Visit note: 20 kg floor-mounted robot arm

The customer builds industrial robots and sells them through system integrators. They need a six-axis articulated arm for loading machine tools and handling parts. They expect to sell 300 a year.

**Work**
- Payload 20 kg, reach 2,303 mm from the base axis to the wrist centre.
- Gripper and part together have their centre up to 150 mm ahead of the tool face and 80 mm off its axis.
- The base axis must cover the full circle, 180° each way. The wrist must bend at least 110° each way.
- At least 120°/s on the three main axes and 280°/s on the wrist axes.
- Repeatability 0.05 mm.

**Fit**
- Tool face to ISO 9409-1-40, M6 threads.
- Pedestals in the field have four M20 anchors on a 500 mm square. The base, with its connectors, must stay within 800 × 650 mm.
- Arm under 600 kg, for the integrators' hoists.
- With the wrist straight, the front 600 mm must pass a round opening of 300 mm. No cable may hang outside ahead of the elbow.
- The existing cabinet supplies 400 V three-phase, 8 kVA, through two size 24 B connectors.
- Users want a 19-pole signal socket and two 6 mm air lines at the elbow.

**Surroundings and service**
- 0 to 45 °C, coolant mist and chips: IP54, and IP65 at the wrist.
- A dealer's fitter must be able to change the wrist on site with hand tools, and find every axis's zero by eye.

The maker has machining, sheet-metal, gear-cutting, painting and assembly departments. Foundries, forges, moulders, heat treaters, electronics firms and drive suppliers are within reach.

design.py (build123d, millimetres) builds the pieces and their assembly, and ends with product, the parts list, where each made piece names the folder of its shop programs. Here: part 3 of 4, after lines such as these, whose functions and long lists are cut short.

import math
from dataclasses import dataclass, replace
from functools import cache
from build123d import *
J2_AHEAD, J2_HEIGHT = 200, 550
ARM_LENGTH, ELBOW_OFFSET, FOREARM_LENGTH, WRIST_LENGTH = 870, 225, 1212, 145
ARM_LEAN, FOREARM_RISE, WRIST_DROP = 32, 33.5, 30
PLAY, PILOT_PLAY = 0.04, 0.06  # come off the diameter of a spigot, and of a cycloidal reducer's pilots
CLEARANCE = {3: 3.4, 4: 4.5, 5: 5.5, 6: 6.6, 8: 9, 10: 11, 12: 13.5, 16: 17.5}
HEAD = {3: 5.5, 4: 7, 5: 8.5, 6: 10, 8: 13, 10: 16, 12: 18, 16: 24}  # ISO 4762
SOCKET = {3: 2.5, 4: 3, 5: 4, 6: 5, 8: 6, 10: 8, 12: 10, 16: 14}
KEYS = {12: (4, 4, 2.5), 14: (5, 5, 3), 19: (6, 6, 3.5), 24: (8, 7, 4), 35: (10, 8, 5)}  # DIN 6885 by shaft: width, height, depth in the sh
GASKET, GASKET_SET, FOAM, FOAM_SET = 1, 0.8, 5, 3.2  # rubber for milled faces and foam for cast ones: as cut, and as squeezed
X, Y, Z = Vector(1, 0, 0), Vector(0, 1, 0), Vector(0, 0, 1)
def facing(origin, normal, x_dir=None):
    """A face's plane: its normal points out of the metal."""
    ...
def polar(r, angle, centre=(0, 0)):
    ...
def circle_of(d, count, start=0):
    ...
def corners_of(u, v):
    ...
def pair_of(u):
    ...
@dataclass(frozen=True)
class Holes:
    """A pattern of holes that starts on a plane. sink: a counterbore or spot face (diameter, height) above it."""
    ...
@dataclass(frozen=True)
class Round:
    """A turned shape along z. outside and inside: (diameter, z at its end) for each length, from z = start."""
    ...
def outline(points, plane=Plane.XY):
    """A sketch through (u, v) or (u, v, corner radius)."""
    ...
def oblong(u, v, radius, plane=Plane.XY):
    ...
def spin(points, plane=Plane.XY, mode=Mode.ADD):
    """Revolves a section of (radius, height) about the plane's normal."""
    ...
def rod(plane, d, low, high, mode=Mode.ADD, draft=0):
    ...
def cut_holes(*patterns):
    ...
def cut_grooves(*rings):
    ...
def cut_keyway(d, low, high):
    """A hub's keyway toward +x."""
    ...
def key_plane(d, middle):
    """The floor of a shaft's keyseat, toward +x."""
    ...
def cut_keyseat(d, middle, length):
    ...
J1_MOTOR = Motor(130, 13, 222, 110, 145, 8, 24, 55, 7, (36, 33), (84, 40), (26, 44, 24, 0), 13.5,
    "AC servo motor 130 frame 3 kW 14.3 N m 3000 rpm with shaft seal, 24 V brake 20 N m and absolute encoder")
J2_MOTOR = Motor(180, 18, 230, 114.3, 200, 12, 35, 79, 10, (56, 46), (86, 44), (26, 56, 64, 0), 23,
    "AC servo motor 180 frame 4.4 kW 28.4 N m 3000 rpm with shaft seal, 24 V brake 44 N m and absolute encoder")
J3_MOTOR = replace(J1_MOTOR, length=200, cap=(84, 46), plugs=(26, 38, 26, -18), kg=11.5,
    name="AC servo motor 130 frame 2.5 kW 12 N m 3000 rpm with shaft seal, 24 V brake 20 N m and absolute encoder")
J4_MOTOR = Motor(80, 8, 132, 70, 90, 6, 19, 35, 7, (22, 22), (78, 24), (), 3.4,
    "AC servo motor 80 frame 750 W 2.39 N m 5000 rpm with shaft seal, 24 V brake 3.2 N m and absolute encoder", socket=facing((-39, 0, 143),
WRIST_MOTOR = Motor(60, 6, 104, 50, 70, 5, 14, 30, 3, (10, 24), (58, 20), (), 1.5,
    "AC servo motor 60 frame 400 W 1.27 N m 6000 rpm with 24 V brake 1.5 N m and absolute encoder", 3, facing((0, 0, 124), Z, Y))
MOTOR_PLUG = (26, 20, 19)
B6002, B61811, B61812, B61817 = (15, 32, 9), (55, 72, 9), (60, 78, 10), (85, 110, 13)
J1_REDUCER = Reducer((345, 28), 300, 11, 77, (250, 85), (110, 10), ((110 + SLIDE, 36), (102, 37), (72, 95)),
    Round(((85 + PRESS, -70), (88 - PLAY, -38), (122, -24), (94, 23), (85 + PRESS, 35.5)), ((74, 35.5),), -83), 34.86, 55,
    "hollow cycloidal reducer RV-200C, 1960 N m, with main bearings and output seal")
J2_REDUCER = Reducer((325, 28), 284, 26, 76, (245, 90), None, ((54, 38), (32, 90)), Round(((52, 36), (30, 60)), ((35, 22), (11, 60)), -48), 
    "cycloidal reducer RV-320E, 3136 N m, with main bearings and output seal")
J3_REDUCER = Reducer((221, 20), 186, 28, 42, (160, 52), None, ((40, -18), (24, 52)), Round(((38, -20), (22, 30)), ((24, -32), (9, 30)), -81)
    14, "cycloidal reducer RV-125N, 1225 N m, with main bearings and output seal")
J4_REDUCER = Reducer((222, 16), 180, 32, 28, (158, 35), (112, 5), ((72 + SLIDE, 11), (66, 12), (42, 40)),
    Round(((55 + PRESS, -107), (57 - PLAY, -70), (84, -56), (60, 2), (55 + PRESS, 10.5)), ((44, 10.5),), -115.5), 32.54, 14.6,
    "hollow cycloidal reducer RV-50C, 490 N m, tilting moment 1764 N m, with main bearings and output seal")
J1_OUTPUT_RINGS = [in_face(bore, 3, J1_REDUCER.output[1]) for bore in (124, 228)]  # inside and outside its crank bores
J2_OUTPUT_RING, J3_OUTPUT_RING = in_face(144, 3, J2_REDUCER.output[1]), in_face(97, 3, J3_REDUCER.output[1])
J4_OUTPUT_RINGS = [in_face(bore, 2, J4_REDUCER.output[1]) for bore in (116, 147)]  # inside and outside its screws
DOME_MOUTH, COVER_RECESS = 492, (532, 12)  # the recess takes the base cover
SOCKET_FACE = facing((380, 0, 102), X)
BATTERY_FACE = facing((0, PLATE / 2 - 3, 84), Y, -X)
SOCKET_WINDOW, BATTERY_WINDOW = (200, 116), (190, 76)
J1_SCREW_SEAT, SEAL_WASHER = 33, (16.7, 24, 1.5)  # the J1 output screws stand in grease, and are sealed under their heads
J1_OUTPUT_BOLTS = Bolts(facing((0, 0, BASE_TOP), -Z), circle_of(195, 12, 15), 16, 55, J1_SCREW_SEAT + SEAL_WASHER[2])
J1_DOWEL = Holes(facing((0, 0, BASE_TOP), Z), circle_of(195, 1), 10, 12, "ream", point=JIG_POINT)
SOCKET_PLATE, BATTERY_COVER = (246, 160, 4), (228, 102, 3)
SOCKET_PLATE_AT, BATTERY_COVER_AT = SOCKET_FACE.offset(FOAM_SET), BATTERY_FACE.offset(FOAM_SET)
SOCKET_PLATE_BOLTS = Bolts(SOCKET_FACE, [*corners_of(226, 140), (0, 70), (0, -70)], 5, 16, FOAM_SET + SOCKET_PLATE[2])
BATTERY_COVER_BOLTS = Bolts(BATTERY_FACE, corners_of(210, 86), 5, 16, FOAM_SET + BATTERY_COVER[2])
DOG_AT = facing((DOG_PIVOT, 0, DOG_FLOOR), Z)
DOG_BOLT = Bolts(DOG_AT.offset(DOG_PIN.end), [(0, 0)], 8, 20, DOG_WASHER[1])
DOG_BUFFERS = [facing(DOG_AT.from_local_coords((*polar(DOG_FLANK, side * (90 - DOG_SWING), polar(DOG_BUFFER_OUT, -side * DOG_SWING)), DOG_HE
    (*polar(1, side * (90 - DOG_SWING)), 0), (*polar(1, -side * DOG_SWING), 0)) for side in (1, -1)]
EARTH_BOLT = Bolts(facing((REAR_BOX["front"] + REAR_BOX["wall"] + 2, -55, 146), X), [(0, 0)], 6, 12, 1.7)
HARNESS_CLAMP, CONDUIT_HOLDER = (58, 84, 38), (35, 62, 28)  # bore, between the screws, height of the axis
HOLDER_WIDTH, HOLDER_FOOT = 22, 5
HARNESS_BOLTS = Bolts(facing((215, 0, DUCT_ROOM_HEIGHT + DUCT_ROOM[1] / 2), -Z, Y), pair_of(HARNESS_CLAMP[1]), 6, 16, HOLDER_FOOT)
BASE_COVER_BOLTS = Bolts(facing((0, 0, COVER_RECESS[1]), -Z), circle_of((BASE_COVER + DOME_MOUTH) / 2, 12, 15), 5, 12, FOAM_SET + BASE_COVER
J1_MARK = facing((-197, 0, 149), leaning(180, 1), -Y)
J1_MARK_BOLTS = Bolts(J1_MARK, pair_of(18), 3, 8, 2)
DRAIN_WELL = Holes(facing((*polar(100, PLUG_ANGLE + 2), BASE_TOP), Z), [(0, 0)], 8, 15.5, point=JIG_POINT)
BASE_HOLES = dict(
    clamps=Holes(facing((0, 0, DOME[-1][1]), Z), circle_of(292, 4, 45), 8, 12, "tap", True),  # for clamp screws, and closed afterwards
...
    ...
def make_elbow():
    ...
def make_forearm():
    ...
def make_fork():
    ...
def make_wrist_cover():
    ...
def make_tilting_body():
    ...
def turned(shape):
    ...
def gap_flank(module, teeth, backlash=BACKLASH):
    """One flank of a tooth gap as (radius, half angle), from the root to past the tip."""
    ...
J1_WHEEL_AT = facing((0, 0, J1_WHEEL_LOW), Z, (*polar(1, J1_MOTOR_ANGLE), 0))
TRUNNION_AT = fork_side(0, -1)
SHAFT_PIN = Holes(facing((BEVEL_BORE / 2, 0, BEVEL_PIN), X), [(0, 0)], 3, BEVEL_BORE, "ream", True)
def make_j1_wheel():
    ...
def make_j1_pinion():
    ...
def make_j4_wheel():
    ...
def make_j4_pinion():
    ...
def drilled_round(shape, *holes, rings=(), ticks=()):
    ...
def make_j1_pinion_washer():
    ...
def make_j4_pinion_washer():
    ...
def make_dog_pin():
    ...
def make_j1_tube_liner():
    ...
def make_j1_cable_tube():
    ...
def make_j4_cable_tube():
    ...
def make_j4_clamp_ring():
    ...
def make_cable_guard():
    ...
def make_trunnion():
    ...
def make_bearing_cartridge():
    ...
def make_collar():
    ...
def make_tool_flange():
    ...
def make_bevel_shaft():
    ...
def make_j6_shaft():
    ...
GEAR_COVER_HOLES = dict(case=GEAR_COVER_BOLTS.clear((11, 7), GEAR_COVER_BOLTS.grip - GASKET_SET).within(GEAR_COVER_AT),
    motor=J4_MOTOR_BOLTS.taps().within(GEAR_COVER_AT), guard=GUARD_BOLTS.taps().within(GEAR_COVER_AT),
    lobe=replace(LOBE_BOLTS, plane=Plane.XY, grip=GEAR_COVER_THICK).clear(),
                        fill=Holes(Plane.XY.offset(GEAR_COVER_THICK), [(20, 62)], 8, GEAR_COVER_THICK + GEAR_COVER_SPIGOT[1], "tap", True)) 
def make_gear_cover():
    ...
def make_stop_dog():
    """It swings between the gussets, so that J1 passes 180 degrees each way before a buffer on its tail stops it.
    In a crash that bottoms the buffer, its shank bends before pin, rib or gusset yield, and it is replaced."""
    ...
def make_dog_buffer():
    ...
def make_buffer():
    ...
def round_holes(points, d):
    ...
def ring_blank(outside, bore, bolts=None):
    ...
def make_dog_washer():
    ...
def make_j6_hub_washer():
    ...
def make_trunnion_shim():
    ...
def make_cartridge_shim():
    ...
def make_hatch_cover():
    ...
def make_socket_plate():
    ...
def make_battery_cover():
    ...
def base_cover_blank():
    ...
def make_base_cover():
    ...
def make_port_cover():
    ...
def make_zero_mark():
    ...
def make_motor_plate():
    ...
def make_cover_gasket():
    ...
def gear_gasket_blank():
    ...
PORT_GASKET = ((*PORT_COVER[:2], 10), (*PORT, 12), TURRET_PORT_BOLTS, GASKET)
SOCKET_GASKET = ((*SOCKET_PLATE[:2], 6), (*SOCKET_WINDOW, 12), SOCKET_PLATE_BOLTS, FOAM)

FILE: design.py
BATTERY_GASKET = ((*BATTERY_COVER[:2], 4), (*BATTERY_WINDOW, 12), BATTERY_COVER_BOLTS, FOAM)
HATCH_GASKET = ((*HATCH_COVER[:2], 10), (*HATCH_WINDOW, 12), HATCH_BOLTS, FOAM)


def frame_gasket(outside, window, bolts, thick):
    with BuildPart() as part:
        with BuildSketch():
            RectangleRounded(*outside)
            RectangleRounded(*window, mode=Mode.SUBTRACT)
            add(round_holes(bolts.points, CLEARANCE[bolts.size]), mode=Mode.SUBTRACT)
        extrude(amount=thick)
    return part.part


def lead_seal_blank(across, leads, bolts=None):
    """A rubber disc with a hole for each lead (diameter, radius, angle), slit to the rim so that the lead goes in with its plugs on."""
    with BuildSketch() as sketch:
        Circle(across / 2)
        for d, r, angle in leads:
            with Locations(polar(r, angle)):
                Circle((d - LEAD_GRIP) / 2, mode=Mode.SUBTRACT)
                Rectangle(across, LEAD_SLIT, angle, align=(Align.MIN, Align.CENTER), mode=Mode.SUBTRACT)
        if bolts:
            add(round_holes(bolts.points, CLEARANCE[bolts.size]), mode=Mode.SUBTRACT)
    return sketch.sketch


def outlet_seal_blank():
    return lead_seal_blank(OUTLET_SEAL[0], LEADS.values(), OUTLET_BOLTS)


def outlet_ring_blank():
    return ring_blank(OUTLET_SEAL[0], OUTLET_BORE - 8, OUTLET_BOLTS)


def neck_seal_blank():
    return lead_seal_blank(NECK_SEAL[0], [(WRIST_LEAD, WRIST_LEADS[1][0], angle) for angle in (0, 180)])


def flat_piece(blank, thick):
    with BuildPart() as part:
        extrude(blank, thick)
    return part.part


def make_gear_gasket():
    return flat_piece(gear_gasket_blank(), GASKET)


def make_port_gasket():
    return frame_gasket(*PORT_GASKET)


def make_socket_gasket():
    return frame_gasket(*SOCKET_GASKET)


def make_battery_gasket():
    return frame_gasket(*BATTERY_GASKET)


def make_hatch_gasket():
    return frame_gasket(*HATCH_GASKET)


def make_base_gasket():
    return flat_piece(base_cover_blank() - round_holes([(0, 0)], DOME_MOUTH), FOAM)


def make_outlet_seal():
    return flat_piece(outlet_seal_blank(), OUTLET_SEAL[1])


def make_outlet_ring():
    return flat_piece(outlet_ring_blank(), OUTLET_RING)


def make_neck_seal():
    return flat_piece(neck_seal_blank(), NECK_SEAL[1])


USER_HOLES = [(USER_SOCKET, 30.3), *((point, AIR_FITTING + 0.3) for point in AIR_OUTLETS)]


def make_user_bracket():
    """An angle on the elbow for the user's socket and air lines: the foot lies on z = 0."""
    width, foot, reach, t, r = USER_BRACKET.values()
    with BuildPart() as part:
        extrude(outline([(-foot / 2, 0), (foot / 2 + t, 0, r + t), (foot / 2 + t, reach), (foot / 2, reach), (foot / 2, t, r), (-foot / 2, t)],
            end_view(-width / 2)), width)
        extrude(round_holes(USER_BOLTS.points, CLEARANCE[5]), t, mode=Mode.SUBTRACT)
        for (u, v), d in USER_HOLES:
            rod(facing((u, foot / 2, v), Y), d, -1, t + 1, Mode.SUBTRACT)
    return part.part


def make_battery_board():
    with BuildPart() as part:
        extrude(oblong(*BOARD[:2], 0), BOARD[2])
        extrude(round_holes(BOARD_BOLTS.points, 3.2), BOARD[2], mode=Mode.SUBTRACT)
    return part.part


# ---------------------------------------------------------------- bought parts
@cache
def make_screw(size, length):
    """ISO 4762."""
    with BuildPart() as part:
        spin([(0, -length), (size / 2, -length), (size / 2, 0), (HEAD[size] / 2, 0), (HEAD[size] / 2, size * 0.9),
            (HEAD[size] / 2 - size * 0.1, size), (0, size)])
        with BuildSketch(Plane.XY.offset(size)):
            RegularPolygon(SOCKET[size] / 2, 6, major_radius=False)
        extrude(amount=-size * 0.55, mode=Mode.SUBTRACT)
    return part.part


@cache
def make_plug(size, length):
    """Screw plug with collar and hexagon socket."""
    with BuildPart() as part:
        spin([(0, -length), (size / 2, -length), (size / 2, 0), (size / 2 + 3, 0), (size / 2 + 3, 3), (0, 3)])
        with BuildSketch(Plane.XY.offset(3)):
            RegularPolygon(size / 4, 6, major_radius=False)
        extrude(amount=-4, mode=Mode.SUBTRACT)
    return part.part


@cache
def make_key(shaft, length):
    with BuildPart() as part:
        with BuildSketch():
            SlotOverall(length, KEYS[shaft][0])
        extrude(amount=KEYS[shaft][1])
    return part.part


@cache
def make_ring(bore, outside, width, edge=0.5):
    return turned(Round(((outside, width),), ((bore, width),), 0, edge))


@cache
def make_race(bore, outside, width, outer):
    """One ring of a ball bearing; the balls go with the inner one."""
    third, r, big = (outside - bore) / 6, bore / 2, outside / 2
    a, b, c = big - third, big - third * 0.6, big - third - 0.02
    with BuildPart() as part:
        if outer:
            spin([(a, 0), (big - 0.5, 0), (big, 0.5), (big, width - 0.5), (big - 0.5, width), (a, width), (a, width * 0.75), (b, width * 0.6),
                (b, width * 0.4), (a, width * 0.25)])
        else:
            spin([(r + 0.5, 0), (r + third, 0), (r + third, 0.6), (c, 0.6), (c, width * 0.26), (b - 0.02, width * 0.41), (b - 0.02, width * 0.59),
                (c, width * 0.74), (c, width - 0.6), (r + third, width - 0.6), (r + third, width), (r + 0.5, width), (r, width - 0.5), (r, 0.5)])
    return part.part


@cache
def make_seal(shaft, outside, width):
    """Radial lip seal, DIN 3760."""
    r, big = shaft / 2, outside / 2
    with BuildPart() as part:
        spin([(r + 1, width), (big - 0.5, width), (big, width - 0.5), (big, 0.6), (big - 0.6, 0), (big - 1.8, 0), (big - 1.8, width - 1.8),
            (r + 2.4, width - 1.8), (r + 2, 1), (r + 0.8, 1), (r - 0.15, 2.2)])
    return part.part


def motor_rooms(m):
    """Radius, start and end of the rotor, the brake and the encoder."""
    return (0.29 * m.frame, m.flange + 12, 0.66 * m.length), (0.36 * m.frame, 0.72 * m.length, m.length - 8), (0.3 * m.cap[0], m.length + 2,
        m.length + m.cap[1] - 5)


@cache
def make_motor(m):
    half, notch = m.frame / 2, m.circle / 8 ** 0.5 - HEAD[m.screw] / 2 - 1.5
    corner = [(half, notch - 3), (half - 3, notch), (notch + 4, notch), (notch, notch + 4), (notch, half - 3), (notch - 3, half)]
    with BuildPart() as part:
        extrude(oblong(m.frame, m.frame, m.frame / 12), m.flange)
        extrude(outline([(a, b) for k in range(4) for u, v in corner for a, b in [((u, v), (-v, u), (-u, -v), (v, -u))[k]]]), m.length * 0.82)
        with BuildSketch(Plane.XY.offset(m.length * 0.82)) as shield:
            Rectangle(m.frame - 0.6, m.frame - 0.6)
            chamfer(shield.vertices(), (half - notch) * 1.3)
            with Locations(*circle_of(m.circle, 4, 45)):
                Circle(HEAD[m.screw] / 2 + 0.5, mode=Mode.SUBTRACT)
        extrude(amount=m.length * 0.18)
        with BuildSketch(Plane.XY.offset(m.length)) as cap:
            Rectangle(m.cap[0], m.cap[0])
            fillet(cap.vertices(), m.cap[0] / 6)
            with Locations(*circle_of(m.circle, 4, 45)):
                Circle(HEAD[m.screw] / 2 + 0.5, mode=Mode.SUBTRACT)
        extrude(amount=m.cap[1])
        chamfer(part.edges().group_by(Axis.Z)[-1], 1)
        spin(Round(((m.pilot - PLAY, 1),), (), -m.pilot_length).section())
        if m.socket:
            extrude(oblong(*MOTOR_PLUG[:2], 4, m.socket), MOTOR_PLUG[2])
        for encoder in (False, True) if m.plugs else ():  # angled M23 plugs
            d, length = m.plugs[0] - 3 * encoder, m.plugs[1]
            root = m.plug_mouth(encoder) - Y * length
            start = m.cap[0] / 2 if encoder else half
            extrude(oblong(d + 4, d + 4, 3, facing((start - 1, root.Y, root.Z), X)), 5)
            spin(closed([(d / 2 - 2, start), (d / 2 - 2, start + 10), (d / 2, start + 11), (d / 2, root.X + d / 2 + 1, 3)]),
                facing((0, root.Y, root.Z), X))
            spin(closed([(d / 2 - 1, 0), (d / 2 - 1, 20), (d / 2 + 0.5, 21), (d / 2 + 0.5, length, 2)]), facing(root, Y))
        cut_holes(m.bolts(Plane.XY, 0).clear())
        rod(Plane.XY, m.shaft + 5.04, -10, m.length / 2, Mode.SUBTRACT)
        rod(Plane.XY, m.shaft + 0.04, 0, m.length + 3, Mode.SUBTRACT)
        for r, low, high in motor_rooms(m):
            rod(Plane.XY, 2 * r, low, high, Mode.SUBTRACT)
    return part.part


@cache
def make_rotor(m):
    r, low, high = motor_rooms(m)[0]
    with BuildPart() as part:
        spin(Round(((m.shaft - 0.02, -m.shoulder), (m.shaft + 5, low + 0.05), (2 * r - 1.4, high - 0.05), (m.shaft, m.length + 8)), (),
            -m.shaft_length).section())
        cut_keyseat(m.shaft, -m.key[1], m.key[0])
        if m in SHAFT_END:
            cut_holes(SHAFT_END[m])
    return part.part


SHAFT_END = {m: bolt.taps().within(place) for m, bolt, place in (
    (J1_MOTOR, J1_PINION_BOLT, J1_MOTOR_AT), (J2_MOTOR, J2_INPUT_BOLT, J2_MOTOR_AT), (J3_MOTOR, J3_INPUT_BOLT, J3_MOTOR_AT),
    (J4_MOTOR, J4_PINION_BOLT, J4_MOTOR_AT))}


@cache
def make_brake(m):
    r, low, high = motor_rooms(m)[1]
    return turned(Round(((2 * r, high),), ((m.shaft + 1, high),), low))


@cache
def make_encoder(m):
    r, low, high = motor_rooms(m)[2]
    return turned(Round(((2 * r, high),), ((m.shaft + 1, m.length + 9), (0, high)), low))


def main_bearings(r):
    """Bore, outside, width, and where the two angular contact bearings start."""
    b = (r.pilot - r.output[0]) / 4
    return r.output[0] - 2 * b, r.output[0] + 2 * b, 1.6 * b, (6 - r.back, r.front - 4 - 1.6 * b)


def make_reducer_case(r, holes):
    _, outside, width, (first, second) = main_bearings(r)
    lip = r.output[0] + 0.06
    with BuildPart() as part:
        spin(Round(((r.pilot - PILOT_PLAY, 0), r.flange, (r.pilot - PILOT_PLAY, r.front)),
            ((lip, first), (outside, first + width), (r.output[0], second), (outside, second + width), (lip, r.front)), -r.back).section())
        cut_grooves(r.o_ring)
        cut_holes(holes)
    return part.part


@cache
def make_o_ring(bore, cord):
    with BuildPart() as part:
        Torus((bore + cord) / 2, cord / 2)
    return part.part


def make_reducer_output(r, *holes, rings=()):
    bore, _, width, (first, second) = main_bearings(r)
    d, face = r.output
    steps = ((d, first - 0.03), (bore - 0.04, second + width + 0.03), (d - PILOT_PLAY, face),
        *([(r.spigot[0] - PLAY, face + r.spigot[1])] if r.spigot else []))
    with BuildPart() as part:
        spin(Round(steps, r.bore, 2 - r.back).section())
        cut_grooves(*rings)
        cut_holes(*holes)
    return part.part


def make_reducer_input(r, shaft=None, holes=None):
    with BuildPart() as part:
        spin(r.input.section())
        cut_keyway(shaft, r.input.start, r.input.inside[0][1]) if shaft else cut_holes(holes)
    return part.part


def make_main_bearing(r):
    return make_ring(*main_bearings(r)[:3], 0.6)


def make_j5_case():
    u = J5_UNIT
    return drilled_round(Round(((CHEEK_BORE - PLAY, POCKET_FLOOR), (u["flange"], POCKET_FLOOR + u["flange_thick"])),
        ((u["output"] + 0.06, 50), (76.06, 56), (64, 76), (20.06, 80)), u["case_end"]), CHEEK_BOLTS[0].clear().within(fork_side(0, 1)),
        rings=[CHEEK_RING])


def make_j5_output():
    """Output flange with the flexspline's cup."""
    u = J5_UNIT
    return drilled_round(Round(((u["output"] - PLAY, 50.03), (76, 55.97), (63, 75)), ((0, 54), (61, 75)), u["output_face"]),
        J5_OUTPUT_BOLTS.taps().within(fork_side(0, 1)))


def make_j5_wave_generator():
    with BuildPart() as part:
        spin(Round(((60.9, 75.95), (20, PULLEY_LOW), (WRIST_MOTOR.shaft - 0.02, BEVEL_SHAFT.end)), (), 64).section())
        cut_keyseat(WRIST_MOTOR.shaft, SHAFT_KEY[1], SHAFT_KEY[0])
    return part.part


def make_j6_case():
    u = J6_UNIT
    return drilled_round(Round(((u["pilot"] - PLAY, u["seat"]), (u["flange"], u["flange_end"]), (u["pilot"] - PLAY, u["case_end"])),
        ((52, 107), (62.06, 113), (54.06, u["case_end"])), u["back"]),
                         replace(COLLAR_BOLTS, grip=u["flange_end"] - u["seat"]).clear().within(J6_AT), rings=J6_RINGS)


def make_j6_output():
    u = J6_UNIT
    return drilled_round(Round(((51, 107.03), (62, 112.97), (54, u["output_face"])),
        ((49, u["output_face"] - FLANGE_BOLTS.grip), (0, 116.5), (18, u["output_face"])), u["back"] + 1), FLANGE_BOLTS.clear().within(J6_AT),
        FLANGE_DOWEL.opposite(0.1))


def make_j6_wave_generator():
    with BuildPart() as part:
        spin(J6_HUB.section())
        cut_keyway(J6_HUB.inside[0][0], J6_HUB.start, J6_HUB.end)
    return part.part


PULLEY_SCREW = facing((-WRIST_MOTOR.shaft / 2 + 0.01, 0, PULLEY_WIDTH / 2), -X)
PULLEY_TAP = Holes(PULLEY_SCREW.offset(PULLEY_D / 2 - WRIST_MOTOR.shaft / 2), [(0, 0)], 4, PULLEY_D / 2 - WRIST_MOTOR.shaft / 2, "tap", True)


def make_pulley(flanged):
    rim = (PULLEY_WIDTH - BELT_WIDTH - 1) / 2 * flanged
    outside = ((35, rim), (PULLEY_D, PULLEY_WIDTH - rim), (35, PULLEY_WIDTH)) if flanged else ((PULLEY_D, PULLEY_WIDTH),)
    with BuildPart() as part:
        spin(Round(outside, ((WRIST_MOTOR.shaft, PULLEY_WIDTH),), 0, 0.3).section())
        with BuildSketch(Plane.XY.offset(rim)):
            with PolarLocations(PULLEY_D / 2 - 0.5, PULLEY_TEETH):
                Circle(1.6)
        extrude(amount=PULLEY_WIDTH - 2 * rim, mode=Mode.SUBTRACT)
        cut_keyway(WRIST_MOTOR.shaft, 0, PULLEY_WIDTH)
        cut_holes(PULLEY_TAP)
    return part.part


def make_belt(centres):
    with BuildPart() as part:
        with BuildSketch():
            with Locations((centres / 2, 0)):
                SlotCenterToCenter(centres, PULLEY_D + 2 * BELT_THICK)
                SlotCenterToCenter(centres, PULLEY_D, mode=Mode.SUBTRACT)
        extrude(amount=BELT_WIDTH)
    return part.part


def make_mitre_gear(hand):
    """Its apex lies at the origin; hand is 1 for a right-hand spiral, -1 for a left-hand one."""
    r, lean = BEVEL_MODULE * BEVEL_TEETH / 2, math.sqrt(0.5)
    on_back_cone = lambda rho: (rho * lean, 2 * r - rho * lean)
    tip, root = on_back_cone(r / lean + BEVEL_MODULE), on_back_cone(r / lean - 2.2 * BEVEL_MODULE)
    flank = [(*on_back_cone(rho), math.degrees(a) / lean) for rho, a in gap_flank(BEVEL_MODULE, BEVEL_TEETH / lean, BEVEL_BACKLASH)]
    twist = lambda cone: hand * math.degrees(math.tan(math.radians(BEVEL_SPIRAL)) / lean * math.log(cone * lean / r))
    gap = lambda level: [polar(s / z * level, way * a + twist(math.hypot(s, z) / z * level)) for way in SIDES for s, z, a in flank[::way]]
    with BuildPart() as part:
        spin([(BEVEL_BORE / 2, root[1] * 0.7), (root[0] * 0.7, root[1] * 0.7), (tip[0] * 0.7, tip[1] * 0.7), tip, root, (root[0], BEVEL_BACK),
            (BEVEL_BORE / 2, BEVEL_BACK)])
        with BuildPart(mode=Mode.PRIVATE) as cutter:
            loft([outline(gap(level), Plane.XY.offset(level)) for level in (9, 11, 13, 15, 17)])
        add([Rot(0, 0, 360 * (k + 0.25) / BEVEL_TEETH) * cutter.part for k in range(BEVEL_TEETH)], mode=Mode.SUBTRACT)
        rod(facing((0, 0, BEVEL_PIN), X), SHAFT_PIN.d, -15, 15, Mode.SUBTRACT)
    return part.part


def make_socket():
    """Bulkhead housing with its insert."""
    with BuildPart() as part:
        extrude(oblong(*SOCKET_SIZE[:2], 3), SOCKET_BOLTS.grip)
        extrude(oblong(120, SOCKET_SIZE[1], 4), SOCKET_SIZE[2])
        extrude(oblong(SOCKET_CUTOUT[0] - 8, SOCKET_CUTOUT[1] - 2, 2), -SOCKET_DEEP)
        extrude(oblong(112, 35, 2, Plane.XY.offset(SOCKET_SIZE[2])), -14, mode=Mode.SUBTRACT)
        extrude(round_holes(corners_of(*SOCKET_HOLES), CLEARANCE[4]), SOCKET_BOLTS.grip, mode=Mode.SUBTRACT)
    return part.part


@cache
def make_bulkhead(thread, body, length, wall, bore):
    """A fitting that stands on z = 0 and passes a wall; its nut is a piece of its own."""
    with BuildPart() as part:
        spin([(bore / 2, -wall - 9), (thread / 2, -wall - 9), (thread / 2, 0), (body / 2 - 2, 0), (body / 2 - 2, length * 0.45),
            (body / 2, length * 0.5), (body / 2, length, 2), (bore / 2, length)])
        with BuildSketch():
            RegularPolygon(body / 2, 6, major_radius=False)
            Circle(thread / 2 - 1, mode=Mode.SUBTRACT)
        extrude(amount=4)
    return part.part


def make_elbow_gland(thread, body, wall, bore):
    """A conduit fitting that stands on z = 0, passes a wall, and opens toward +y."""
    high, bend, reach = ELBOW_GLAND
    with BuildPart() as part:
        spin([(bore / 2, -wall - 9), (thread / 2, -wall - 9), (thread / 2, 0), (body / 2 - 2, 0), (body / 2 - 2, high - bend), (bore / 2, high - bend)])
        with BuildSketch():
            RegularPolygon(body / 2, 6, major_radius=False)
            Circle(thread / 2 - 1, mode=Mode.SUBTRACT)
        extrude(amount=4)
        revolve(Pos(0, 0, high - bend) * ring_blank(body - 4, bore), Axis((0, bend, high - bend), -X), 90)
        spin([(bore / 2, bend), (body / 2, bend), (body / 2, reach, 2), (bore / 2, reach)], facing((0, 0, high), Y))
    return part.part


@cache
def make_locknut(thread, across):
    with BuildPart() as part:
        with BuildSketch():
            RegularPolygon(across / 2, 6, major_radius=False)
            Circle(thread / 2, mode=Mode.SUBTRACT)
        extrude(amount=-5)
    return part.part


def make_holder(bore, holes, axis):
    """A clamp for a conduit or a bundle, drawn shut."""
    r = bore / 2 + 5
    with BuildPart() as part:
        extrude(oblong(holes + 14, HOLDER_WIDTH, 4), HOLDER_FOOT)
        extrude(outline([(-r, 1), (r, 1), (r, axis + r, r - 2), (-r, axis + r, r - 2)], side_view(HOLDER_WIDTH / 2)), HOLDER_WIDTH)
        rod(facing((0, 0, axis), Y), bore, -HOLDER_WIDTH, HOLDER_WIDTH, Mode.SUBTRACT)
        extrude(round_holes(pair_of(holes), CLEARANCE[6]), HOLDER_FOOT, mode=Mode.SUBTRACT)
    return part.part


def make_battery_pack():
    with BuildPart() as part:
        extrude(oblong(*BATTERY_PACK[:2], 4), BATTERY_PACK[2])
        extrude(oblong(68, 14, 3), BATTERY_BOLTS.grip)
        extrude(round_holes(BATTERY_BOLTS.points, CLEARANCE[3]), BATTERY_BOLTS.grip, mode=Mode.SUBTRACT)
    return part.part


def make_earth_lug():
    with BuildPart() as part:
        with BuildSketch():
            Circle(5.5)
            with Locations((-9, 0)):
                Rectangle(18, 5)
            Circle(3.25, mode=Mode.SUBTRACT)
        extrude(amount=1)
    return part.part


def make_circlip():
    with BuildPart() as part:
        add(make_ring(CIRCLIP_GROOVE[0], 19, 1, 0.1))
        extrude(oblong(10, 2, 0, facing((8, 0, 0), Z)), 1, mode=Mode.SUBTRACT)
    return part.part

def make_set_screw(d, length):
    """ISO 4026."""
    with BuildPart() as part:
        spin([(0, -length), (0.38 * d, -length), (d / 2, 0.12 * d - length), (d / 2, 0), (0, 0)])
        with BuildSketch():
            RegularPolygon(d / 4, 6, major_radius=False)
        extrude(amount=-0.58 * d, mode=Mode.SUBTRACT)
    return part.part


def make_dowel(d, length):
    """ISO 2338."""
    return turned(Round(((d, length),), (), 0, d / 10))


def make_pin(d, length):
    with BuildPart() as part:
        rod(Plane.XY, d, 0, length)
    return part.part


# ---------------------------------------------------------------- where the links stand
FLOOR = Location()
ARM = Pos(-J2_AHEAD, 0, J2_HEIGHT) * Rot(0, ARM_LEAN, 0)
ELBOW = ARM * Pos(0, 0, ARM_LENGTH) * Rot(0, FOREARM_RISE - ARM_LEAN, 0)
FOREARM = ELBOW * FOREARM_AT.location
FORK = ELBOW * FORK_AT
TILT = FORK * Rot(0, -WRIST_DROP, 0)


def at(link, plane=Plane.XY, z=0, turn=0):
    """A place on a link: z along the plane's normal, turned about it."""
    return link * plane.location * Pos(0, 0, z) * Rot(0, 0, turn)


FLIP = Rot(180, 0, 0)
J1, J2, J3, J4 = at(FLOOR, J1_AT), at(FLOOR, J2_AT), at(ELBOW, J3_AT), at(ELBOW, J4_AT)
J2_OUT, J3_IN = at(ARM, ARM_J2_AT), at(ARM, ARM_J3_AT)
J5, J6, CROSS = at(FORK, fork_side(0, 1)), at(TILT, J6_AT), at(TILT, TRUNNION_AT)
M1, M2, M3, M4 = at(FLOOR, J1_MOTOR_AT), at(FLOOR, J2_MOTOR_AT), at(ELBOW, J3_MOTOR_AT), at(ELBOW, J4_MOTOR_AT, turn=180)
M5, M6 = (at(FORK, plane) for plane in WRIST_MOTORS_AT)
GEAR_COVER, USER = at(ELBOW, GEAR_COVER_AT), at(ELBOW, USER_PAD, turn=180)
PULLEYS = [at(FORK, fork_side(PULLEY_LOW, 1, J5_MOTOR_X)), at(FORK, fork_side(PULLEY_LOW, 1)), at(FORK, fork_side(PULLEY_LOW, -1, J6_MOTOR_X)),
    CROSS * Pos(0, 0, PULLEY_LOW)]
USER_FITTINGS = [at(USER, facing((u, USER_BRACKET["foot"] / 2, v), -Y)) for u, v in (USER_SOCKET, *AIR_OUTLETS)]
AIR_FITTINGS = [*((at(FLOOR, SOCKET_PLATE_AT) * Pos(u, v, SOCKET_PLATE[2]), SOCKET_PLATE[2]) for u, v in AIR_INLETS),
    *((place, USER_BRACKET["thick"]) for place in USER_FITTINGS[1:])]  # place, wall
PORTS = [at(link, plane) for link, plane in zip((FLOOR, ARM, ARM), (TURRET_PORT, *ARM_PORTS))]
# the two glands on the lower arm open toward their joints
GLANDS = [place * Pos(0, GLAND_ASIDE, GASKET_SET + PORT_COVER[2]) * Rot(0, 0, turn) for place, turn in zip(PORTS, (0, 0, 180))]
EARTHS = [at(FLOOR, EARTH_BOLT.plane), at(ARM, ARM_EARTH_BOLT.plane)]
J1_TUBE_IN, J4_TUBE_IN, NECK_SEAL_AT = at(FLOOR, J1_TUBE_AT), at(FOREARM, J4_TUBE_AT), FOREARM * Pos(0, 0, SEAM - FORK_SPIGOT[1] - NECK_SEAL[2])

O_RINGS = {  # name: body, place, ring
    "J1 case O-ring": ("turret", J1, J1_REDUCER.o_ring), "J1 motor O-ring": ("turret", M1, J1_MOTOR.o_ring),
    "J1 tube O-ring": ("base", J1_TUBE_IN, J1_TUBE_RING),
    "J1 inner O-ring": ("base", J1, J1_OUTPUT_RINGS[0]), "J1 outer O-ring": ("base", J1, J1_OUTPUT_RINGS[1]),
    "J2 case O-ring": ("turret", J2, J2_REDUCER.o_ring), "J2 motor O-ring": ("turret", M2, J2_MOTOR.o_ring),
    "J2 output O-ring": ("lower arm", J2_OUT, J2_OUTPUT_RING),
    "J3 case O-ring": ("elbow", J3, J3_REDUCER.o_ring), "J3 motor O-ring": ("elbow", M3, J3_MOTOR.o_ring),
    "J3 output O-ring": ("lower arm", J3_IN, J3_OUTPUT_RING),
    "J4 case O-ring": ("elbow", J4, J4_REDUCER.o_ring), "J4 motor O-ring": ("elbow", M4, J4_MOTOR.o_ring),
    "J4 tube O-ring": ("forearm", J4_TUBE_IN, J4_TUBE_RING),
    "J4 inner O-ring": ("forearm", J4, J4_OUTPUT_RINGS[0]), "J4 outer O-ring": ("forearm", J4, J4_OUTPUT_RINGS[1]),
    "J5 case O-ring": ("forearm", J5, CHEEK_RING), "Trunnion O-ring": ("forearm", at(FORK, TRUNNION_AT), CHEEK_RING),
    "J6 rear O-ring": ("wrist", J6, J6_RINGS[0]), "J6 front O-ring": ("wrist", J6, J6_RINGS[1])}


def o_ring(name):
    _, place, ring = O_RINGS[name]
    return place * Pos(0, 0, ring.z) * make_o_ring(ring.bore, ring.cord)


def squeezed(cut, set_to):
    """Sets a gasket, drawn as cut, in the middle of its gap."""
    return Pos(0, 0, (set_to - cut) / 2)


# The blackened screws are of class 12.9. The thread lock also seals those whose holes go through a wall.
SCREWS = {  # name: body, link, then bolts for each set
    "J1 output screw": ("base", FLOOR, J1_OUTPUT_BOLTS), "J1 tube screw, thread lock": ("base", FLOOR, J1_TUBE_BOLTS),
    "Dog screw, thread lock": ("base", FLOOR, DOG_BOLT),
    "Socket plate screw, thread lock": ("base", FLOOR, SOCKET_PLATE_BOLTS), "Socket screw, thread lock": ("base", FLOOR, SOCKET_BOLTS),
    "Earth screw, lock washer": ("base", FLOOR, EARTH_BOLT), "Harness screw, thread lock": ("base", FLOOR, HARNESS_BOLTS),
    "Battery cover screw, thread lock": ("base", FLOOR, BATTERY_COVER_BOLTS), "Battery screw, thread lock": ("base", FLOOR, BATTERY_BOLTS),
    "Board screw, thread lock": ("base", FLOOR, BOARD_BOLTS),
    "Standoff screw, thread lock": ("base", FLOOR, STANDOFF_BOLTS), "J1 mark screw, thread lock": ("base", FLOOR, J1_MARK_BOLTS),
    "Base cover screw, thread lock": ("base", FLOOR, BASE_COVER_BOLTS),
    "J1 case screw": ("turret", FLOOR, J1_CASE_BOLTS), "J1 motor screw, thread lock": ("turret", FLOOR, J1_MOTOR_BOLTS),
    "J2 case screw": ("turret", FLOOR, J2_CASE_BOLTS),
    "J2 motor screw, thread lock": ("turret", FLOOR, J2_MOTOR_BOLTS), "J2 buffer screw, thread lock": ("turret", FLOOR, *J2_BUFFER_BOLTS),
    "Outlet screw, thread lock": ("turret", FLOOR, OUTLET_BOLTS), "J2 mark screw, thread lock": ("turret", FLOOR, J2_MARK_BOLTS),
    "Turret port screw, thread lock": ("turret", FLOOR, TURRET_PORT_BOLTS), "J1 wheel screw, thread lock": ("J1 wheel", FLOOR, J1_WHEEL_BOLTS),
    "J1 pinion screw, thread lock": ("J1 rotor", FLOOR, J1_PINION_BOLT),
    "J2 input screw, thread lock": ("J2 rotor", FLOOR, J2_INPUT_BOLT), "J3 input screw, thread lock": ("J3 rotor", ELBOW, J3_INPUT_BOLT),
    "J2 output screw": ("lower arm", ARM, J2_OUTPUT_BOLTS), "J3 output screw": ("lower arm", ARM, J3_OUTPUT_BOLTS),
    "Port screw, thread lock": ("lower arm", ARM, *PORT_BOLTS),
    "J3 buffer screw, thread lock": ("lower arm", ARM, *J3_BUFFER_BOLTS), "J3 mark screw, thread lock": ("lower arm", ARM, J3_MARK_BOLTS),
    "Arm earth screw, lock washer": ("lower arm", ARM, ARM_EARTH_BOLT),
    "J3 case screw": ("elbow", ELBOW, J3_CASE_BOLTS), "J3 motor screw, thread lock": ("elbow", ELBOW, J3_MOTOR_BOLTS),
    "J4 case screw": ("elbow", ELBOW, J4_CASE_BOLTS),
    "Gear cover screw, thread lock": ("elbow", ELBOW, GEAR_COVER_BOLTS), "J4 motor screw, thread lock": ("elbow", ELBOW, J4_MOTOR_BOLTS),
    "Lobe screw, thread lock": ("elbow", ELBOW, LOBE_BOLTS), "Guard screw, thread lock": ("elbow", ELBOW, GUARD_BOLTS),
    "Bracket screw, thread lock": ("elbow", ELBOW, USER_BOLTS), "Elbow holder screw, thread lock": ("elbow", ELBOW, ELBOW_HOLDER_BOLTS),
    "J4 wheel screw, thread lock": ("J4 wheel", ELBOW, J4_WHEEL_BOLTS), "J4 pinion screw, thread lock": ("J4 rotor", ELBOW, J4_PINION_BOLT),
    "J4 output screw": ("forearm", FOREARM, J4_OUTPUT_BOLTS), "J4 tube screw, thread lock": ("forearm", FOREARM, J4_TUBE_BOLTS),
    "Fork screw": ("forearm", FOREARM, FORK_BOLTS), "Hatch screw, thread lock": ("forearm", FOREARM, HATCH_BOLTS),
    "Cover screw, thread lock": ("forearm", FORK, *COVER_BOLTS), "Cheek screw, thread lock": ("forearm", FORK, *CHEEK_BOLTS),
    "Motor plate screw, thread lock": ("forearm", FORK, *MOTOR_PLATE_BOLTS),
    "Wrist motor screw, thread lock": ("forearm", FORK, *WRIST_MOTOR_BOLTS),
    "J5 output screw, thread lock": ("wrist", TILT, J5_OUTPUT_BOLTS), "Cartridge screw, thread lock": ("wrist", TILT, CARTRIDGE_BOLTS),
    "Collar screw": ("wrist", TILT, COLLAR_BOLTS), "J6 hub screw, thread lock": ("J6 input", J6, J6_HUB_BOLT),
    "Flange screw, thread lock": ("flange", TILT, FLANGE_BOLTS)}


def screws(name):
    _, link, *sets = SCREWS[name]
    return [link * place * make_screw(b.size, b.length) for b in sets for place in b.taps().places(b.grip)]


def keyed(place, m):
    return place * key_plane(m.shaft, -m.key[1]).location * make_key(m.shaft, m.key[0])


def bearings_of(place, r):
    bearing = make_main_bearing(r)
    return [place * Pos(0, 0, z) * bearing for z in main_bearings(r)[3]]


TAPS = {"J1 output": [J1_OUTPUT_BOLTS.taps().within(J1_AT), J1_TUBE_BOLTS.taps().within(J1_AT)],
    "J1 centre gear": [J1_WHEEL_BOLTS.taps().within(J1_AT)],
        "J2 output": [J2_OUTPUT_BOLTS.taps().within(ARM_J2_AT)], "J3 output": [J3_OUTPUT_BOLTS.taps().within(ARM_J3_AT)],
        "J4 output": [J4_TUBE_BOLTS.taps().within(FOREARM.inverse() * J4)], "J4 centre gear": [J4_WHEEL_BOLTS.taps().within(J4_AT)],
        "J5 output": [J5_OUTPUT_BOLTS.taps().within(fork_side(0, 1))], **{f"J{k} rotor": [holes] for k, holes in enumerate(SHAFT_END.values(), 1)},
        "Pulley": [PULLEY_TAP], "Driven pulley": [PULLEY_TAP],
        "Standoff": [Holes(Plane.XY.offset(STANDOFF), [(0, 0)], 3, STANDOFF, "tap", True)]}
PLUGS = [at(FLOOR, BASE_HOLES["plug"].plane), *TURRET_HOLES["grease"].places(),
    *(ARM * p for name in ("j2_grease", "j3_grease") for p in ARM_HOLES[name].places()),
    *(ELBOW * p for name in ("grease", "plug") for p in ELBOW_HOLES[name].places()), *TURRET_HOLES["fill"].places(),
    GEAR_COVER * GEAR_COVER_HOLES["fill"].places()[0], *(TILT * p for p in TILT_HOLES["grease"].places())]
J1_GREASE_WAY = Holes(DRAIN_WELL.plane.offset(J1_REDUCER.output[1] + J1_REDUCER.back), [(0, 0)], DRAIN_WELL.d, J1_REDUCER.output[1] + J1_REDUCER.back,
    through=True).within(J1_AT)
J4_OUTPUT_HOLES = [holes.within(FOREARM.inverse() * J4) for holes in (J4_OUTPUT_BOLTS.clear(), J4_DOWEL.opposite())]
DOWELS = {  # name: body, link, holes, and the piece that they are pressed into
    "J1 dowel": ("base", FLOOR, J1_DOWEL, "Base"), "J2 dowel": ("lower arm", ARM, J2_DOWEL, "Lower arm"),
    "J3 dowel": ("lower arm", ARM, J3_DOWEL, "Lower arm"), "J4 dowel": ("forearm", FOREARM, J4_DOWEL, "Forearm"),
    "Fork dowel": ("forearm", FORK, FORK_HOLES["dowel"], "Wrist fork"), "Flange dowel": ("flange", J6, FLANGE_DOWEL, "Tool flange")}


def dowel(name):
    _, link, holes, _ = DOWELS[name]
    return link * holes.places(-holes.depth)[0] * make_dowel(holes.d, 2 * holes.depth)


if __name__ == "__main__":
    buffer, mark, port_cover = make_buffer(), make_zero_mark(), make_port_cover()
    cover, gasket, motor_plate = make_wrist_cover(), make_cover_gasket(), make_motor_plate()
    port_gasket, outlet_seal, blanking_screw = make_port_gasket(), make_outlet_seal(), make_set_screw(8, 10)
    socket, pulley, driven_pulley, set_screw, cross_pin = make_socket(), make_pulley(True), make_pulley(False), make_set_screw(4, 6), make_pin(3, 24)
    dog_buffer, earth_lug, elbow_gland = make_dog_buffer(), make_earth_lug(), make_elbow_gland(40, 48, PORT_COVER[2], CONDUIT_HOLDER[0])
    J1_GEAR_BEARINGS = [at(FLOOR, TURRET_SEATS["bearing"].plane) * FLIP, J1 * Pos(0, 0, J1_REDUCER.input.outside[-2][1])]
    J4_GEAR_BEARINGS = [GEAR_COVER * Pos(0, 0, -GEAR_COVER_SPIGOT[1]), J4 * Pos(0, 0, J4_REDUCER.input.outside[-2][1])]
    assembly = Compound(children=[
        make_base(),  # Base-1
        at(FLOOR, BASE_COVER_BOLTS.plane) * squeezed(FOAM, FOAM_SET) * make_base_gasket(),  # Base gasket-1
        at(FLOOR, BASE_COVER_BOLTS.plane, FOAM_SET) * make_base_cover(),  # Base cover-1
        *[place * blanking_screw for place in BASE_HOLES["clamps"].places(-1)],  # Blanking screw, thread lock
        at(FLOOR, HARNESS_BOLTS.plane) * make_holder(*HARNESS_CLAMP),  # Harness clamp-1
        at(FLOOR, SOCKET_FACE) * squeezed(FOAM, FOAM_SET) * make_socket_gasket(),  # Socket gasket-1
        at(FLOOR, SOCKET_PLATE_AT) * make_socket_plate(),  # Socket plate-1
        at(FLOOR, SOCKET_PLATE_AT) * Pos(*SOCKET_PLACES[0], SOCKET_PLATE[2]) * socket,  # Base socket-1
        at(FLOOR, SOCKET_PLATE_AT) * Pos(*SOCKET_PLACES[1], SOCKET_PLATE[2]) * socket,  # Signal socket-1
        *[place * make_ring(6.4, 11, EARTH_BOLT.grip - 1, 0.1) for place in EARTHS],  # Earth washer
        *[place * Pos(0, 0, EARTH_BOLT.grip - 1) * earth_lug for place in EARTHS],  # Earth lug
        at(FLOOR, BATTERY_FACE) * squeezed(FOAM, FOAM_SET) * make_battery_gasket(),  # Battery gasket-1
        at(FLOOR, BATTERY_COVER_AT) * make_battery_cover(),  # Battery cover-1
        at(FLOOR, BATTERY_BOLTS.plane) * make_battery_pack(),  # Battery pack-1
        at(FLOOR, BOARD_PLANE) * make_battery_board(),  # Battery board-1
        *[place * make_ring(3, 6, STANDOFF, 0.1) for place in BOARD_BOLTS.taps().places(-STANDOFF)],  # Standoff
        at(FLOOR, DOG_AT) * make_stop_dog(),  # Stop dog-1
        at(FLOOR, DOG_AT) * make_dog_pin(),  # Dog pin-1
        at(FLOOR, DOG_BOLT.plane) * make_dog_washer(),  # Dog washer-1
        *[at(FLOOR, plane) * dog_buffer for plane in DOG_BUFFERS],  # Dog buffer
        *[place * mark for place in (at(FLOOR, J1_MARK), at(FLOOR, J2_MARK), at(ARM, J3_MARK))],  # Zero mark
        *[place * make_ring(*SEAL_WASHER, 0.1) for place in J1_OUTPUT_BOLTS.taps().places(J1_SCREW_SEAT)],  # J1 seal washer
        J1_TUBE_IN * make_j1_tube_liner(),  # J1 tube liner-1
        J1_TUBE_IN * make_j1_cable_tube(),  # J1 cable tube-1
        J1 * make_reducer_output(J1_REDUCER, *TAPS["J1 output"], J1_GREASE_WAY, J1_DOWEL.opposite().within(J1_AT), rings=J1_OUTPUT_RINGS),  # J1 output-1
        J1 * make_reducer_case(J1_REDUCER, J1_CASE_BOLTS.clear().within(J1_AT)),  # J1 case-1
        *bearings_of(J1, J1_REDUCER),  # J1 main bearing
        J1 * make_reducer_input(J1_REDUCER, holes=TAPS["J1 centre gear"][0]),  # J1 centre gear-1
        at(FLOOR, J1_WHEEL_AT) * make_j1_wheel(),  # J1 wheel-1
        *[place * make_race(*B61817, False) for place in J1_GEAR_BEARINGS],  # J1 wheel bearing inner
        *[place * make_race(*B61817, True) for place in J1_GEAR_BEARINGS],  # J1 wheel bearing outer
        at(FLOOR, TURRET_SEATS["bearing"].plane, -17) * FLIP * make_seal(70, 90, 10),  # J1 tube seal-1
        make_turret(),  # Turret-1
        *[at(FLOOR, OUTLET_BOLTS.plane, k * OUTLET_SEAL[2]) * squeezed(*OUTLET_SEAL[1:]) * outlet_seal for k in range(2)],  # Outlet seal
        at(FLOOR, OUTLET_BOLTS.plane, 2 * OUTLET_SEAL[2]) * make_outlet_ring(),  # Outlet ring-1
        M1 * make_motor(J1_MOTOR),  # J1 motor-1
        M1 * make_brake(J1_MOTOR),  # J1 brake-1
        M1 * make_encoder(J1_MOTOR),  # J1 encoder-1
        M1 * make_rotor(J1_MOTOR),  # J1 rotor-1
        keyed(M1, J1_MOTOR),  # J1 key-1
        at(FLOOR, J1_PINION_AT) * make_j1_pinion(),  # J1 pinion-1
        at(FLOOR, J1_PINION_AT, 10) * make_j1_pinion_washer(),  # J1 pinion washer-1
        J2 * make_reducer_case(J2_REDUCER, J2_CASE_BOLTS.clear().within(J2_AT)),  # J2 case-1
        *bearings_of(J2, J2_REDUCER),  # J2 main bearing
        J2_OUT * make_reducer_output(J2_REDUCER, *TAPS["J2 output"], J2_DOWEL.opposite().within(ARM_J2_AT), rings=[J2_OUTPUT_RING]),  # J2 output-1
        M2 * Pos(0, 0, J2_MOTOR_AT.origin.Y - J2_AT.origin.Y) * FLIP * make_reducer_input(J2_REDUCER, J2_MOTOR.shaft),  # J2 input gear-1
        M2 * make_motor(J2_MOTOR),  # J2 motor-1
        M2 * make_brake(J2_MOTOR),  # J2 brake-1
        M2 * make_encoder(J2_MOTOR),  # J2 encoder-1
        M2 * make_rotor(J2_MOTOR),  # J2 rotor-1
        keyed(M2, J2_MOTOR),  # J2 key-1
        *[place * buffer for place in (*(at(FLOOR, plane) for plane in J2_STOPS), *(at(ARM, b.plane) for b in J3_BUFFER_BOLTS))],  # Buffer
        at(ELBOW, EAR) * make_holder(*CONDUIT_HOLDER),  # Conduit holder-1
        ARM * make_lower_arm(),  # Lower arm-1
        *[place * squeezed(GASKET, GASKET_SET) * port_gasket for place in PORTS],  # Port gasket
        *[place * Pos(0, 0, GASKET_SET) * port_cover for place in PORTS],  # Port cover
        GLANDS[0] * make_bulkhead(40, 48, 34, PORT_COVER[2], CONDUIT_HOLDER[0]),  # Conduit gland-1
        *[place * elbow_gland for place in GLANDS[1:]],  # Elbow gland
        *[place * Pos(0, 0, -PORT_COVER[2]) * make_locknut(40, 48) for place in GLANDS],  # Gland nut
        J3_IN * make_reducer_output(J3_REDUCER, *TAPS["J3 output"], J3_DOWEL.opposite().within(ARM_J3_AT), rings=[J3_OUTPUT_RING]),  # J3 output-1
        J3 * make_reducer_case(J3_REDUCER, J3_CASE_BOLTS.clear().within(J3_AT)),  # J3 case-1
        *bearings_of(J3, J3_REDUCER),  # J3 main bearing
        M3 * Pos(0, 0, J3_PAD - J3_SEAT_Y) * FLIP * make_reducer_input(J3_REDUCER, J3_MOTOR.shaft),  # J3 input gear-1
        ELBOW * make_elbow(),  # Elbow-1
        M3 * make_motor(J3_MOTOR),  # J3 motor-1
        M3 * make_brake(J3_MOTOR),  # J3 brake-1

        M3 * make_encoder(J3_MOTOR),  # J3 encoder-1
        M3 * make_rotor(J3_MOTOR),  # J3 rotor-1
        keyed(M3, J3_MOTOR),  # J3 key-1
        USER * make_user_bracket(),  # User bracket-1
        USER_FITTINGS[0] * make_bulkhead(30, 38, 26, USER_BRACKET["thick"], 0),  # User socket-1
        USER_FITTINGS[0] * Pos(0, 0, -USER_BRACKET["thick"]) * make_locknut(30, 36),  # User socket nut-1
        *[place * make_bulkhead(AIR_FITTING, 17, 26, 3, 6) for place, _ in AIR_FITTINGS],  # Air fitting
        *[place * Pos(0, 0, -wall) * make_locknut(AIR_FITTING, 17) for place, wall in AIR_FITTINGS],  # Air fitting nut
        J4 * make_reducer_case(J4_REDUCER, replace(J4_CASE_BOLTS, grip=J4_REDUCER.flange[1]).clear().within(J4_AT)),  # J4 case-1
        *bearings_of(J4, J4_REDUCER),  # J4 main bearing
        J4 * make_reducer_output(J4_REDUCER, *TAPS["J4 output"], *J4_OUTPUT_HOLES, rings=J4_OUTPUT_RINGS),  # J4 output-1
        J4 * make_reducer_input(J4_REDUCER, holes=TAPS["J4 centre gear"][0]),  # J4 centre gear-1
        at(ELBOW, J4_RING_AT) * make_j4_clamp_ring(),  # J4 clamp ring-1
        at(ELBOW, J4_WHEEL_AT) * make_j4_wheel(),  # J4 wheel-1
        at(ELBOW, GEAR_CASE_AT) * squeezed(GASKET, GASKET_SET) * make_gear_gasket(),  # Gear gasket-1
        GEAR_COVER * make_gear_cover(),  # Gear cover-1
        *[place * make_race(*B61811, False) for place in J4_GEAR_BEARINGS],  # J4 wheel bearing inner
        *[place * make_race(*B61811, True) for place in J4_GEAR_BEARINGS],  # J4 wheel bearing outer
        GEAR_COVER * Pos(0, 0, GEAR_COVER_THICK - 7) * make_seal(40, 52, 7),  # J4 tube seal-1
        at(ELBOW, GUARD_BOLTS.plane) * make_cable_guard(),  # Cable guard-1
        M4 * make_motor(J4_MOTOR),  # J4 motor-1
        M4 * make_brake(J4_MOTOR),  # J4 brake-1
        M4 * make_encoder(J4_MOTOR),  # J4 encoder-1
        M4 * make_rotor(J4_MOTOR),  # J4 rotor-1
        keyed(M4, J4_MOTOR),  # J4 key-1
        at(ELBOW, J4_PINION_AT, turn=180) * make_j4_pinion(),  # J4 pinion-1
        at(ELBOW, J4_PINION_AT, 9) * make_j4_pinion_washer(),  # J4 pinion washer-1
        J4_TUBE_IN * make_j4_cable_tube(),  # J4 cable tube-1
        FOREARM * make_forearm(),  # Forearm-1
        at(FOREARM, HATCH) * squeezed(FOAM, FOAM_SET) * make_hatch_gasket(),  # Hatch gasket-1
        at(FOREARM, HATCH, FOAM_SET) * make_hatch_cover(),  # Hatch cover-1
        NECK_SEAL_AT * squeezed(*NECK_SEAL[1:]) * make_neck_seal(),  # Neck seal-1
        FORK * make_fork(),  # Wrist fork-1
        *[at(FORK, b.plane) * squeezed(GASKET, GASKET_SET) * gasket for b in COVER_BOLTS],  # Cover gasket
        *[at(FORK, b.plane, GASKET_SET) * cover for b in COVER_BOLTS],  # Wrist cover
        *[at(FORK, plane) * motor_plate for plane in MOTOR_PLATES_AT],  # Motor plate
        *[place * make_motor(WRIST_MOTOR) for place in (M5, M6)],  # Wrist motor
        *[place * make_brake(WRIST_MOTOR) for place in (M5, M6)],  # Wrist brake
        *[place * make_encoder(WRIST_MOTOR) for place in (M5, M6)],  # Wrist encoder
        *[place * make_rotor(WRIST_MOTOR) for place in (M5, M6)],  # Wrist rotor
        *[keyed(place, WRIST_MOTOR) for place in (M5, M6)],  # Wrist key
        *[place * key_plane(WRIST_MOTOR.shaft, SHAFT_KEY[1]).location * make_key(WRIST_MOTOR.shaft, SHAFT_KEY[0]) for place in (J5, CROSS)],  # Wrist key
        J6 * key_plane(J6_HUB.inside[0][0], J6_KEY[1]).location * make_key(J6_HUB.inside[0][0], J6_KEY[0]),  # J6 key-1
        *[place * pulley for place in PULLEYS[::2]],  # Pulley
        *[place * driven_pulley for place in PULLEYS[1::2]],  # Driven pulley
        *[at(place, PULLEY_SCREW, 6) * set_screw for place in PULLEYS],  # Pulley screw, thread lock
        at(FORK, fork_side(PULLEY_LOW + (PULLEY_WIDTH - BELT_WIDTH) / 2, 1)) * make_belt(J5_MOTOR_X),  # J5 belt-1
        at(FORK, fork_side(PULLEY_LOW + (PULLEY_WIDTH - BELT_WIDTH) / 2, -1)) * make_belt(J6_MOTOR_X),  # J6 belt-1
        J5 * make_j5_case(),  # J5 case-1
        at(TILT, fork_side(0, 1)) * make_j5_output(),  # J5 output-1
        J5 * make_j5_wave_generator(),  # J5 wave generator-1
        at(TILT, fork_side(TILT_HALF - 8, 1)) * make_seal(CHEEK_BORE, 100, 8),  # J5 seal-1
        at(FORK, TRUNNION_AT) * make_trunnion(),  # Trunnion-1
        CROSS * Pos(0, 0, TILT_HALF - SUPPORT_DEPTH) * make_race(*B61812, False),  # J5 support bearing inner-1
        CROSS * Pos(0, 0, TILT_HALF - SUPPORT_DEPTH) * make_race(*B61812, True),  # J5 support bearing outer-1
        CROSS * Pos(0, 0, TILT_HALF - SEAL_SEAT_DEPTH) * make_seal(*TRUNNION_SEAL),  # Trunnion seal-1
        TILT * make_tilting_body(),  # Tilting body-1
        J6 * make_bearing_cartridge(),  # Bearing cartridge-1
        at(FORK, CHEEK_BOLTS[1].plane) * make_trunnion_shim(),  # Trunnion shim-1
        at(TILT, CARTRIDGE_BOLTS.plane) * make_cartridge_shim(),  # Cartridge shim-1
        CROSS * make_bevel_shaft(),  # Bevel shaft-1
        J6 * make_j6_shaft(),  # J6 shaft-1
        CROSS * make_mitre_gear(1),  # Mitre gear-1
        J6 * make_mitre_gear(-1),  # J6 mitre gear-1
        *[at(place, facing((0, 0, BEVEL_PIN), X), -12) * cross_pin for place in (CROSS, J6)],  # Cross pin
        *[place * Pos(0, 0, z) * make_race(*B6002, False) for place in (CROSS, J6) for z in SHAFT_BEARINGS],  # Shaft bearing inner
        *[place * Pos(0, 0, z) * make_race(*B6002, True) for place in (CROSS, J6) for z in SHAFT_BEARINGS],  # Shaft bearing outer
        *[place * Pos(0, 0, CIRCLIP_GROOVE[1]) * make_circlip() for place in (CROSS, J6)],  # Circlip
        J6 * make_j6_case(),  # J6 case-1
        J6 * make_j6_output(),  # J6 output-1
        J6 * make_j6_wave_generator(),  # J6 wave generator-1
        J6 * Pos(0, 0, J6_HUB.end) * make_j6_hub_washer(),  # J6 hub washer-1
        J6 * make_collar(),  # Collar-1
        J6 * Pos(0, 0, COLLAR.end - 8) * make_seal(55, J6_UNIT["pilot"], 8),  # Flange seal-1
        J6 * make_tool_flange(),  # Tool flange-1
        PLUGS[0] * make_plug(10, 8),  # Drain plug-1
        *[place * make_plug(8, 8) for place in PLUGS[1:]],  # Grease plug
        o_ring("J1 case O-ring"),  # J1 case O-ring-1
        o_ring("J1 motor O-ring"),  # J1 motor O-ring-1
        o_ring("J1 tube O-ring"),  # J1 tube O-ring-1
        o_ring("J1 inner O-ring"),  # J1 inner O-ring-1
        o_ring("J1 outer O-ring"),  # J1 outer O-ring-1
        o_ring("J2 case O-ring"),  # J2 case O-ring-1
        o_ring("J2 motor O-ring"),  # J2 motor O-ring-1
        o_ring("J2 output O-ring"),  # J2 output O-ring-1
        o_ring("J3 case O-ring"),  # J3 case O-ring-1
        o_ring("J3 motor O-ring"),  # J3 motor O-ring-1
        o_ring("J3 output O-ring"),  # J3 output O-ring-1
        o_ring("J4 case O-ring"),  # J4 case O-ring-1
        o_ring("J4 motor O-ring"),  # J4 motor O-ring-1
        o_ring("J4 tube O-ring"),  # J4 tube O-ring-1
        o_ring("J4 inner O-ring"),  # J4 inner O-ring-1
        o_ring("J4 outer O-ring"),  # J4 outer O-ring-1
        o_ring("J5 case O-ring"),  # J5 case O-ring-1
        o_ring("Trunnion O-ring"),  # Trunnion O-ring-1
        o_ring("J6 rear O-ring"),  # J6 rear O-ring-1
        o_ring("J6 front O-ring"),  # J6 front O-ring-1
        *screws("J1 output screw"),  # J1 output screw
        *screws("J1 tube screw, thread lock"),  # J1 tube screw, thread lock
        *screws("Dog screw, thread lock"),  # Dog screw, thread lock
        *screws("Socket plate screw, thread lock"),  # Socket plate screw, thread lock
        *screws("Socket screw, thread lock"),  # Socket screw, thread lock
        *screws("Earth screw, lock washer"),  # Earth screw, lock washer
        *screws("Harness screw, thread lock"),  # Harness screw, thread lock
        *screws("Battery cover screw, thread lock"),  # Battery cover screw, thread lock
        *screws("Battery screw, thread lock"),  # Battery screw, thread lock
        *screws("Board screw, thread lock"),  # Board screw, thread lock
        *screws("Standoff screw, thread lock"),  # Standoff screw, thread lock
        *screws("J1 mark screw, thread lock"),  # J1 mark screw, thread lock
        *screws("Base cover screw, thread lock"),  # Base cover screw, thread lock
        *screws("J1 case screw"),  # J1 case screw
        *screws("J1 motor screw, thread lock"),  # J1 motor screw, thread lock
        *screws("J2 case screw"),  # J2 case screw
        *screws("J2 motor screw, thread lock"),  # J2 motor screw, thread lock
        *screws("J2 buffer screw, thread lock"),  # J2 buffer screw, thread lock
        *screws("Outlet screw, thread lock"),  # Outlet screw, thread lock
        *screws("J2 mark screw, thread lock"),  # J2 mark screw, thread lock
        *screws("Turret port screw, thread lock"),  # Turret port screw, thread lock
        *screws("J1 wheel screw, thread lock"),  # J1 wheel screw, thread lock
        *screws("J1 pinion screw, thread lock"),  # J1 pinion screw, thread lock
        *screws("J2 input screw, thread lock"),  # J2 input screw, thread lock
        *screws("J3 input screw, thread lock"),  # J3 input screw, thread lock
        *screws("J2 output screw"),  # J2 output screw
        *screws("J3 output screw"),  # J3 output screw
        *screws("Port screw, thread lock"),  # Port screw, thread lock
        *screws("J3 buffer screw, thread lock"),  # J3 buffer screw, thread lock
        *screws("J3 case screw"),  # J3 case screw
        *screws("J3 motor screw, thread lock"),  # J3 motor screw, thread lock
        *screws("J4 case screw"),  # J4 case screw
        *screws("Gear cover screw, thread lock"),  # Gear cover screw, thread lock
        *screws("J4 motor screw, thread lock"),  # J4 motor screw, thread lock
        *screws("Lobe screw, thread lock"),  # Lobe screw, thread lock
        *screws("Guard screw, thread lock"),  # Guard screw, thread lock
        *screws("Bracket screw, thread lock"),  # Bracket screw, thread lock
        *screws("Elbow holder screw, thread lock"),  # Elbow holder screw, thread lock
        *screws("J4 wheel screw, thread lock"),  # J4 wheel screw, thread lock
        *screws("J4 pinion screw, thread lock"),  # J4 pinion screw, thread lock
        *screws("J4 output screw"),  # J4 output screw
        *screws("J4 tube screw, thread lock"),  # J4 tube screw, thread lock
        *screws("Fork screw"),  # Fork screw
        *screws("Cover screw, thread lock"),  # Cover screw, thread lock
        *screws("Cheek screw, thread lock"),  # Cheek screw, thread lock
        *screws("Motor plate screw, thread lock"),  # Motor plate screw, thread lock
        *screws("Wrist motor screw, thread lock"),  # Wrist motor screw, thread lock
        *screws("J5 output screw, thread lock"),  # J5 output screw, thread lock
        *screws("Cartridge screw, thread lock"),  # Cartridge screw, thread lock
        *screws("Collar screw"),  # Collar screw
        *screws("Flange screw, thread lock"),  # Flange screw, thread lock
        *screws("J3 mark screw, thread lock"),  # J3 mark screw, thread lock
        *screws("Arm earth screw, lock washer"),  # Arm earth screw, lock washer
        *screws("Hatch screw, thread lock"),  # Hatch screw, thread lock
        *screws("J6 hub screw, thread lock"),  # J6 hub screw, thread lock
        dowel("J1 dowel"),  # J1 dowel-1
        dowel("J2 dowel"),  # J2 dowel-1
        dowel("J3 dowel"),  # J3 dowel-1
        dowel("J4 dowel"),  # J4 dowel-1
        dowel("Fork dowel"),  # Fork dowel-1
        dowel("Flange dowel"),  # Flange dowel-1
    ])

    def point(place, *local):
        return list((place * Pos(*local or (0, 0, 0))).position)

    def way(place, local=Z):
        return list(((place * Pos(local)).position - place.position).normalized())

    def each(*names):
        """Copies by name: "Pulley" is Pulley-1, ("Pulley", 2, 3) are Pulley-2 and Pulley-3."""
        return [f"{name}-{k}" for name, *numbers in (n if isinstance(n, tuple) else (n, 1) for n in names) for k in numbers]

    def screw_sets(name):
        """For each set of these screws: its copies, and the way they come from."""
        _, link, *sets = SCREWS[name]
        starts = [sum(len(b.points) for b in sets[:k]) for k in range(len(sets))]
        return [([f"{name}-{start + n + 1}" for n in range(len(b.points))], way(at(link, b.plane)), b.length + 5) for b, start in zip(sets, starts)]

    def put(direction, travel, *names):
        return {"put": [n for n in names if n[0] == "@"] or each(*names), "from": list(direction), "travel": travel}

    def first(*names):
        return {"put": each(*names)}

    def drive_in(name, k=0, past=0):
        copies, direction, travel = screw_sets(name)[k]
        return {"put": copies, "from": direction, "travel": travel + past}

    def group(name, *steps):
        return {"group": name, "steps": list(steps)}

    def back(place):
        return way(place, -Z)

    def motor_parts(axis):
        return [f"{axis} {part}" for part in ("motor", "brake", "encoder", "rotor")]

    def bearing(name, k=1):
        return (f"{name} inner", k), (f"{name} outer", k)

    def hinge(name, on, moves, place, span=None, axis=None, **more):
        return {"name": name, "type": "hinge", "on": on, "moves": moves, "at": point(place), "axis": axis or way(place),
            **({"range": span} if span else {}), **more}

    def made(material, finish):
        return {"material": material, "finish": finish}

    def bought(name, grams, finish="steel", material="steel", **more):
        return {"bought": name, "grams": grams, "finish": finish, "material": material, **more}

    def motor(axis, m):
        shares = dict(motor=(0.62, BLACK), rotor=(0.26, "steel"), brake=(0.1, "blackened steel"), encoder=(0.02, "green plastic"))
        return {f"{axis} {part}": bought(m.name, round(m.kg * 1000 * share), finish) for part, (share, finish) in shares.items()}
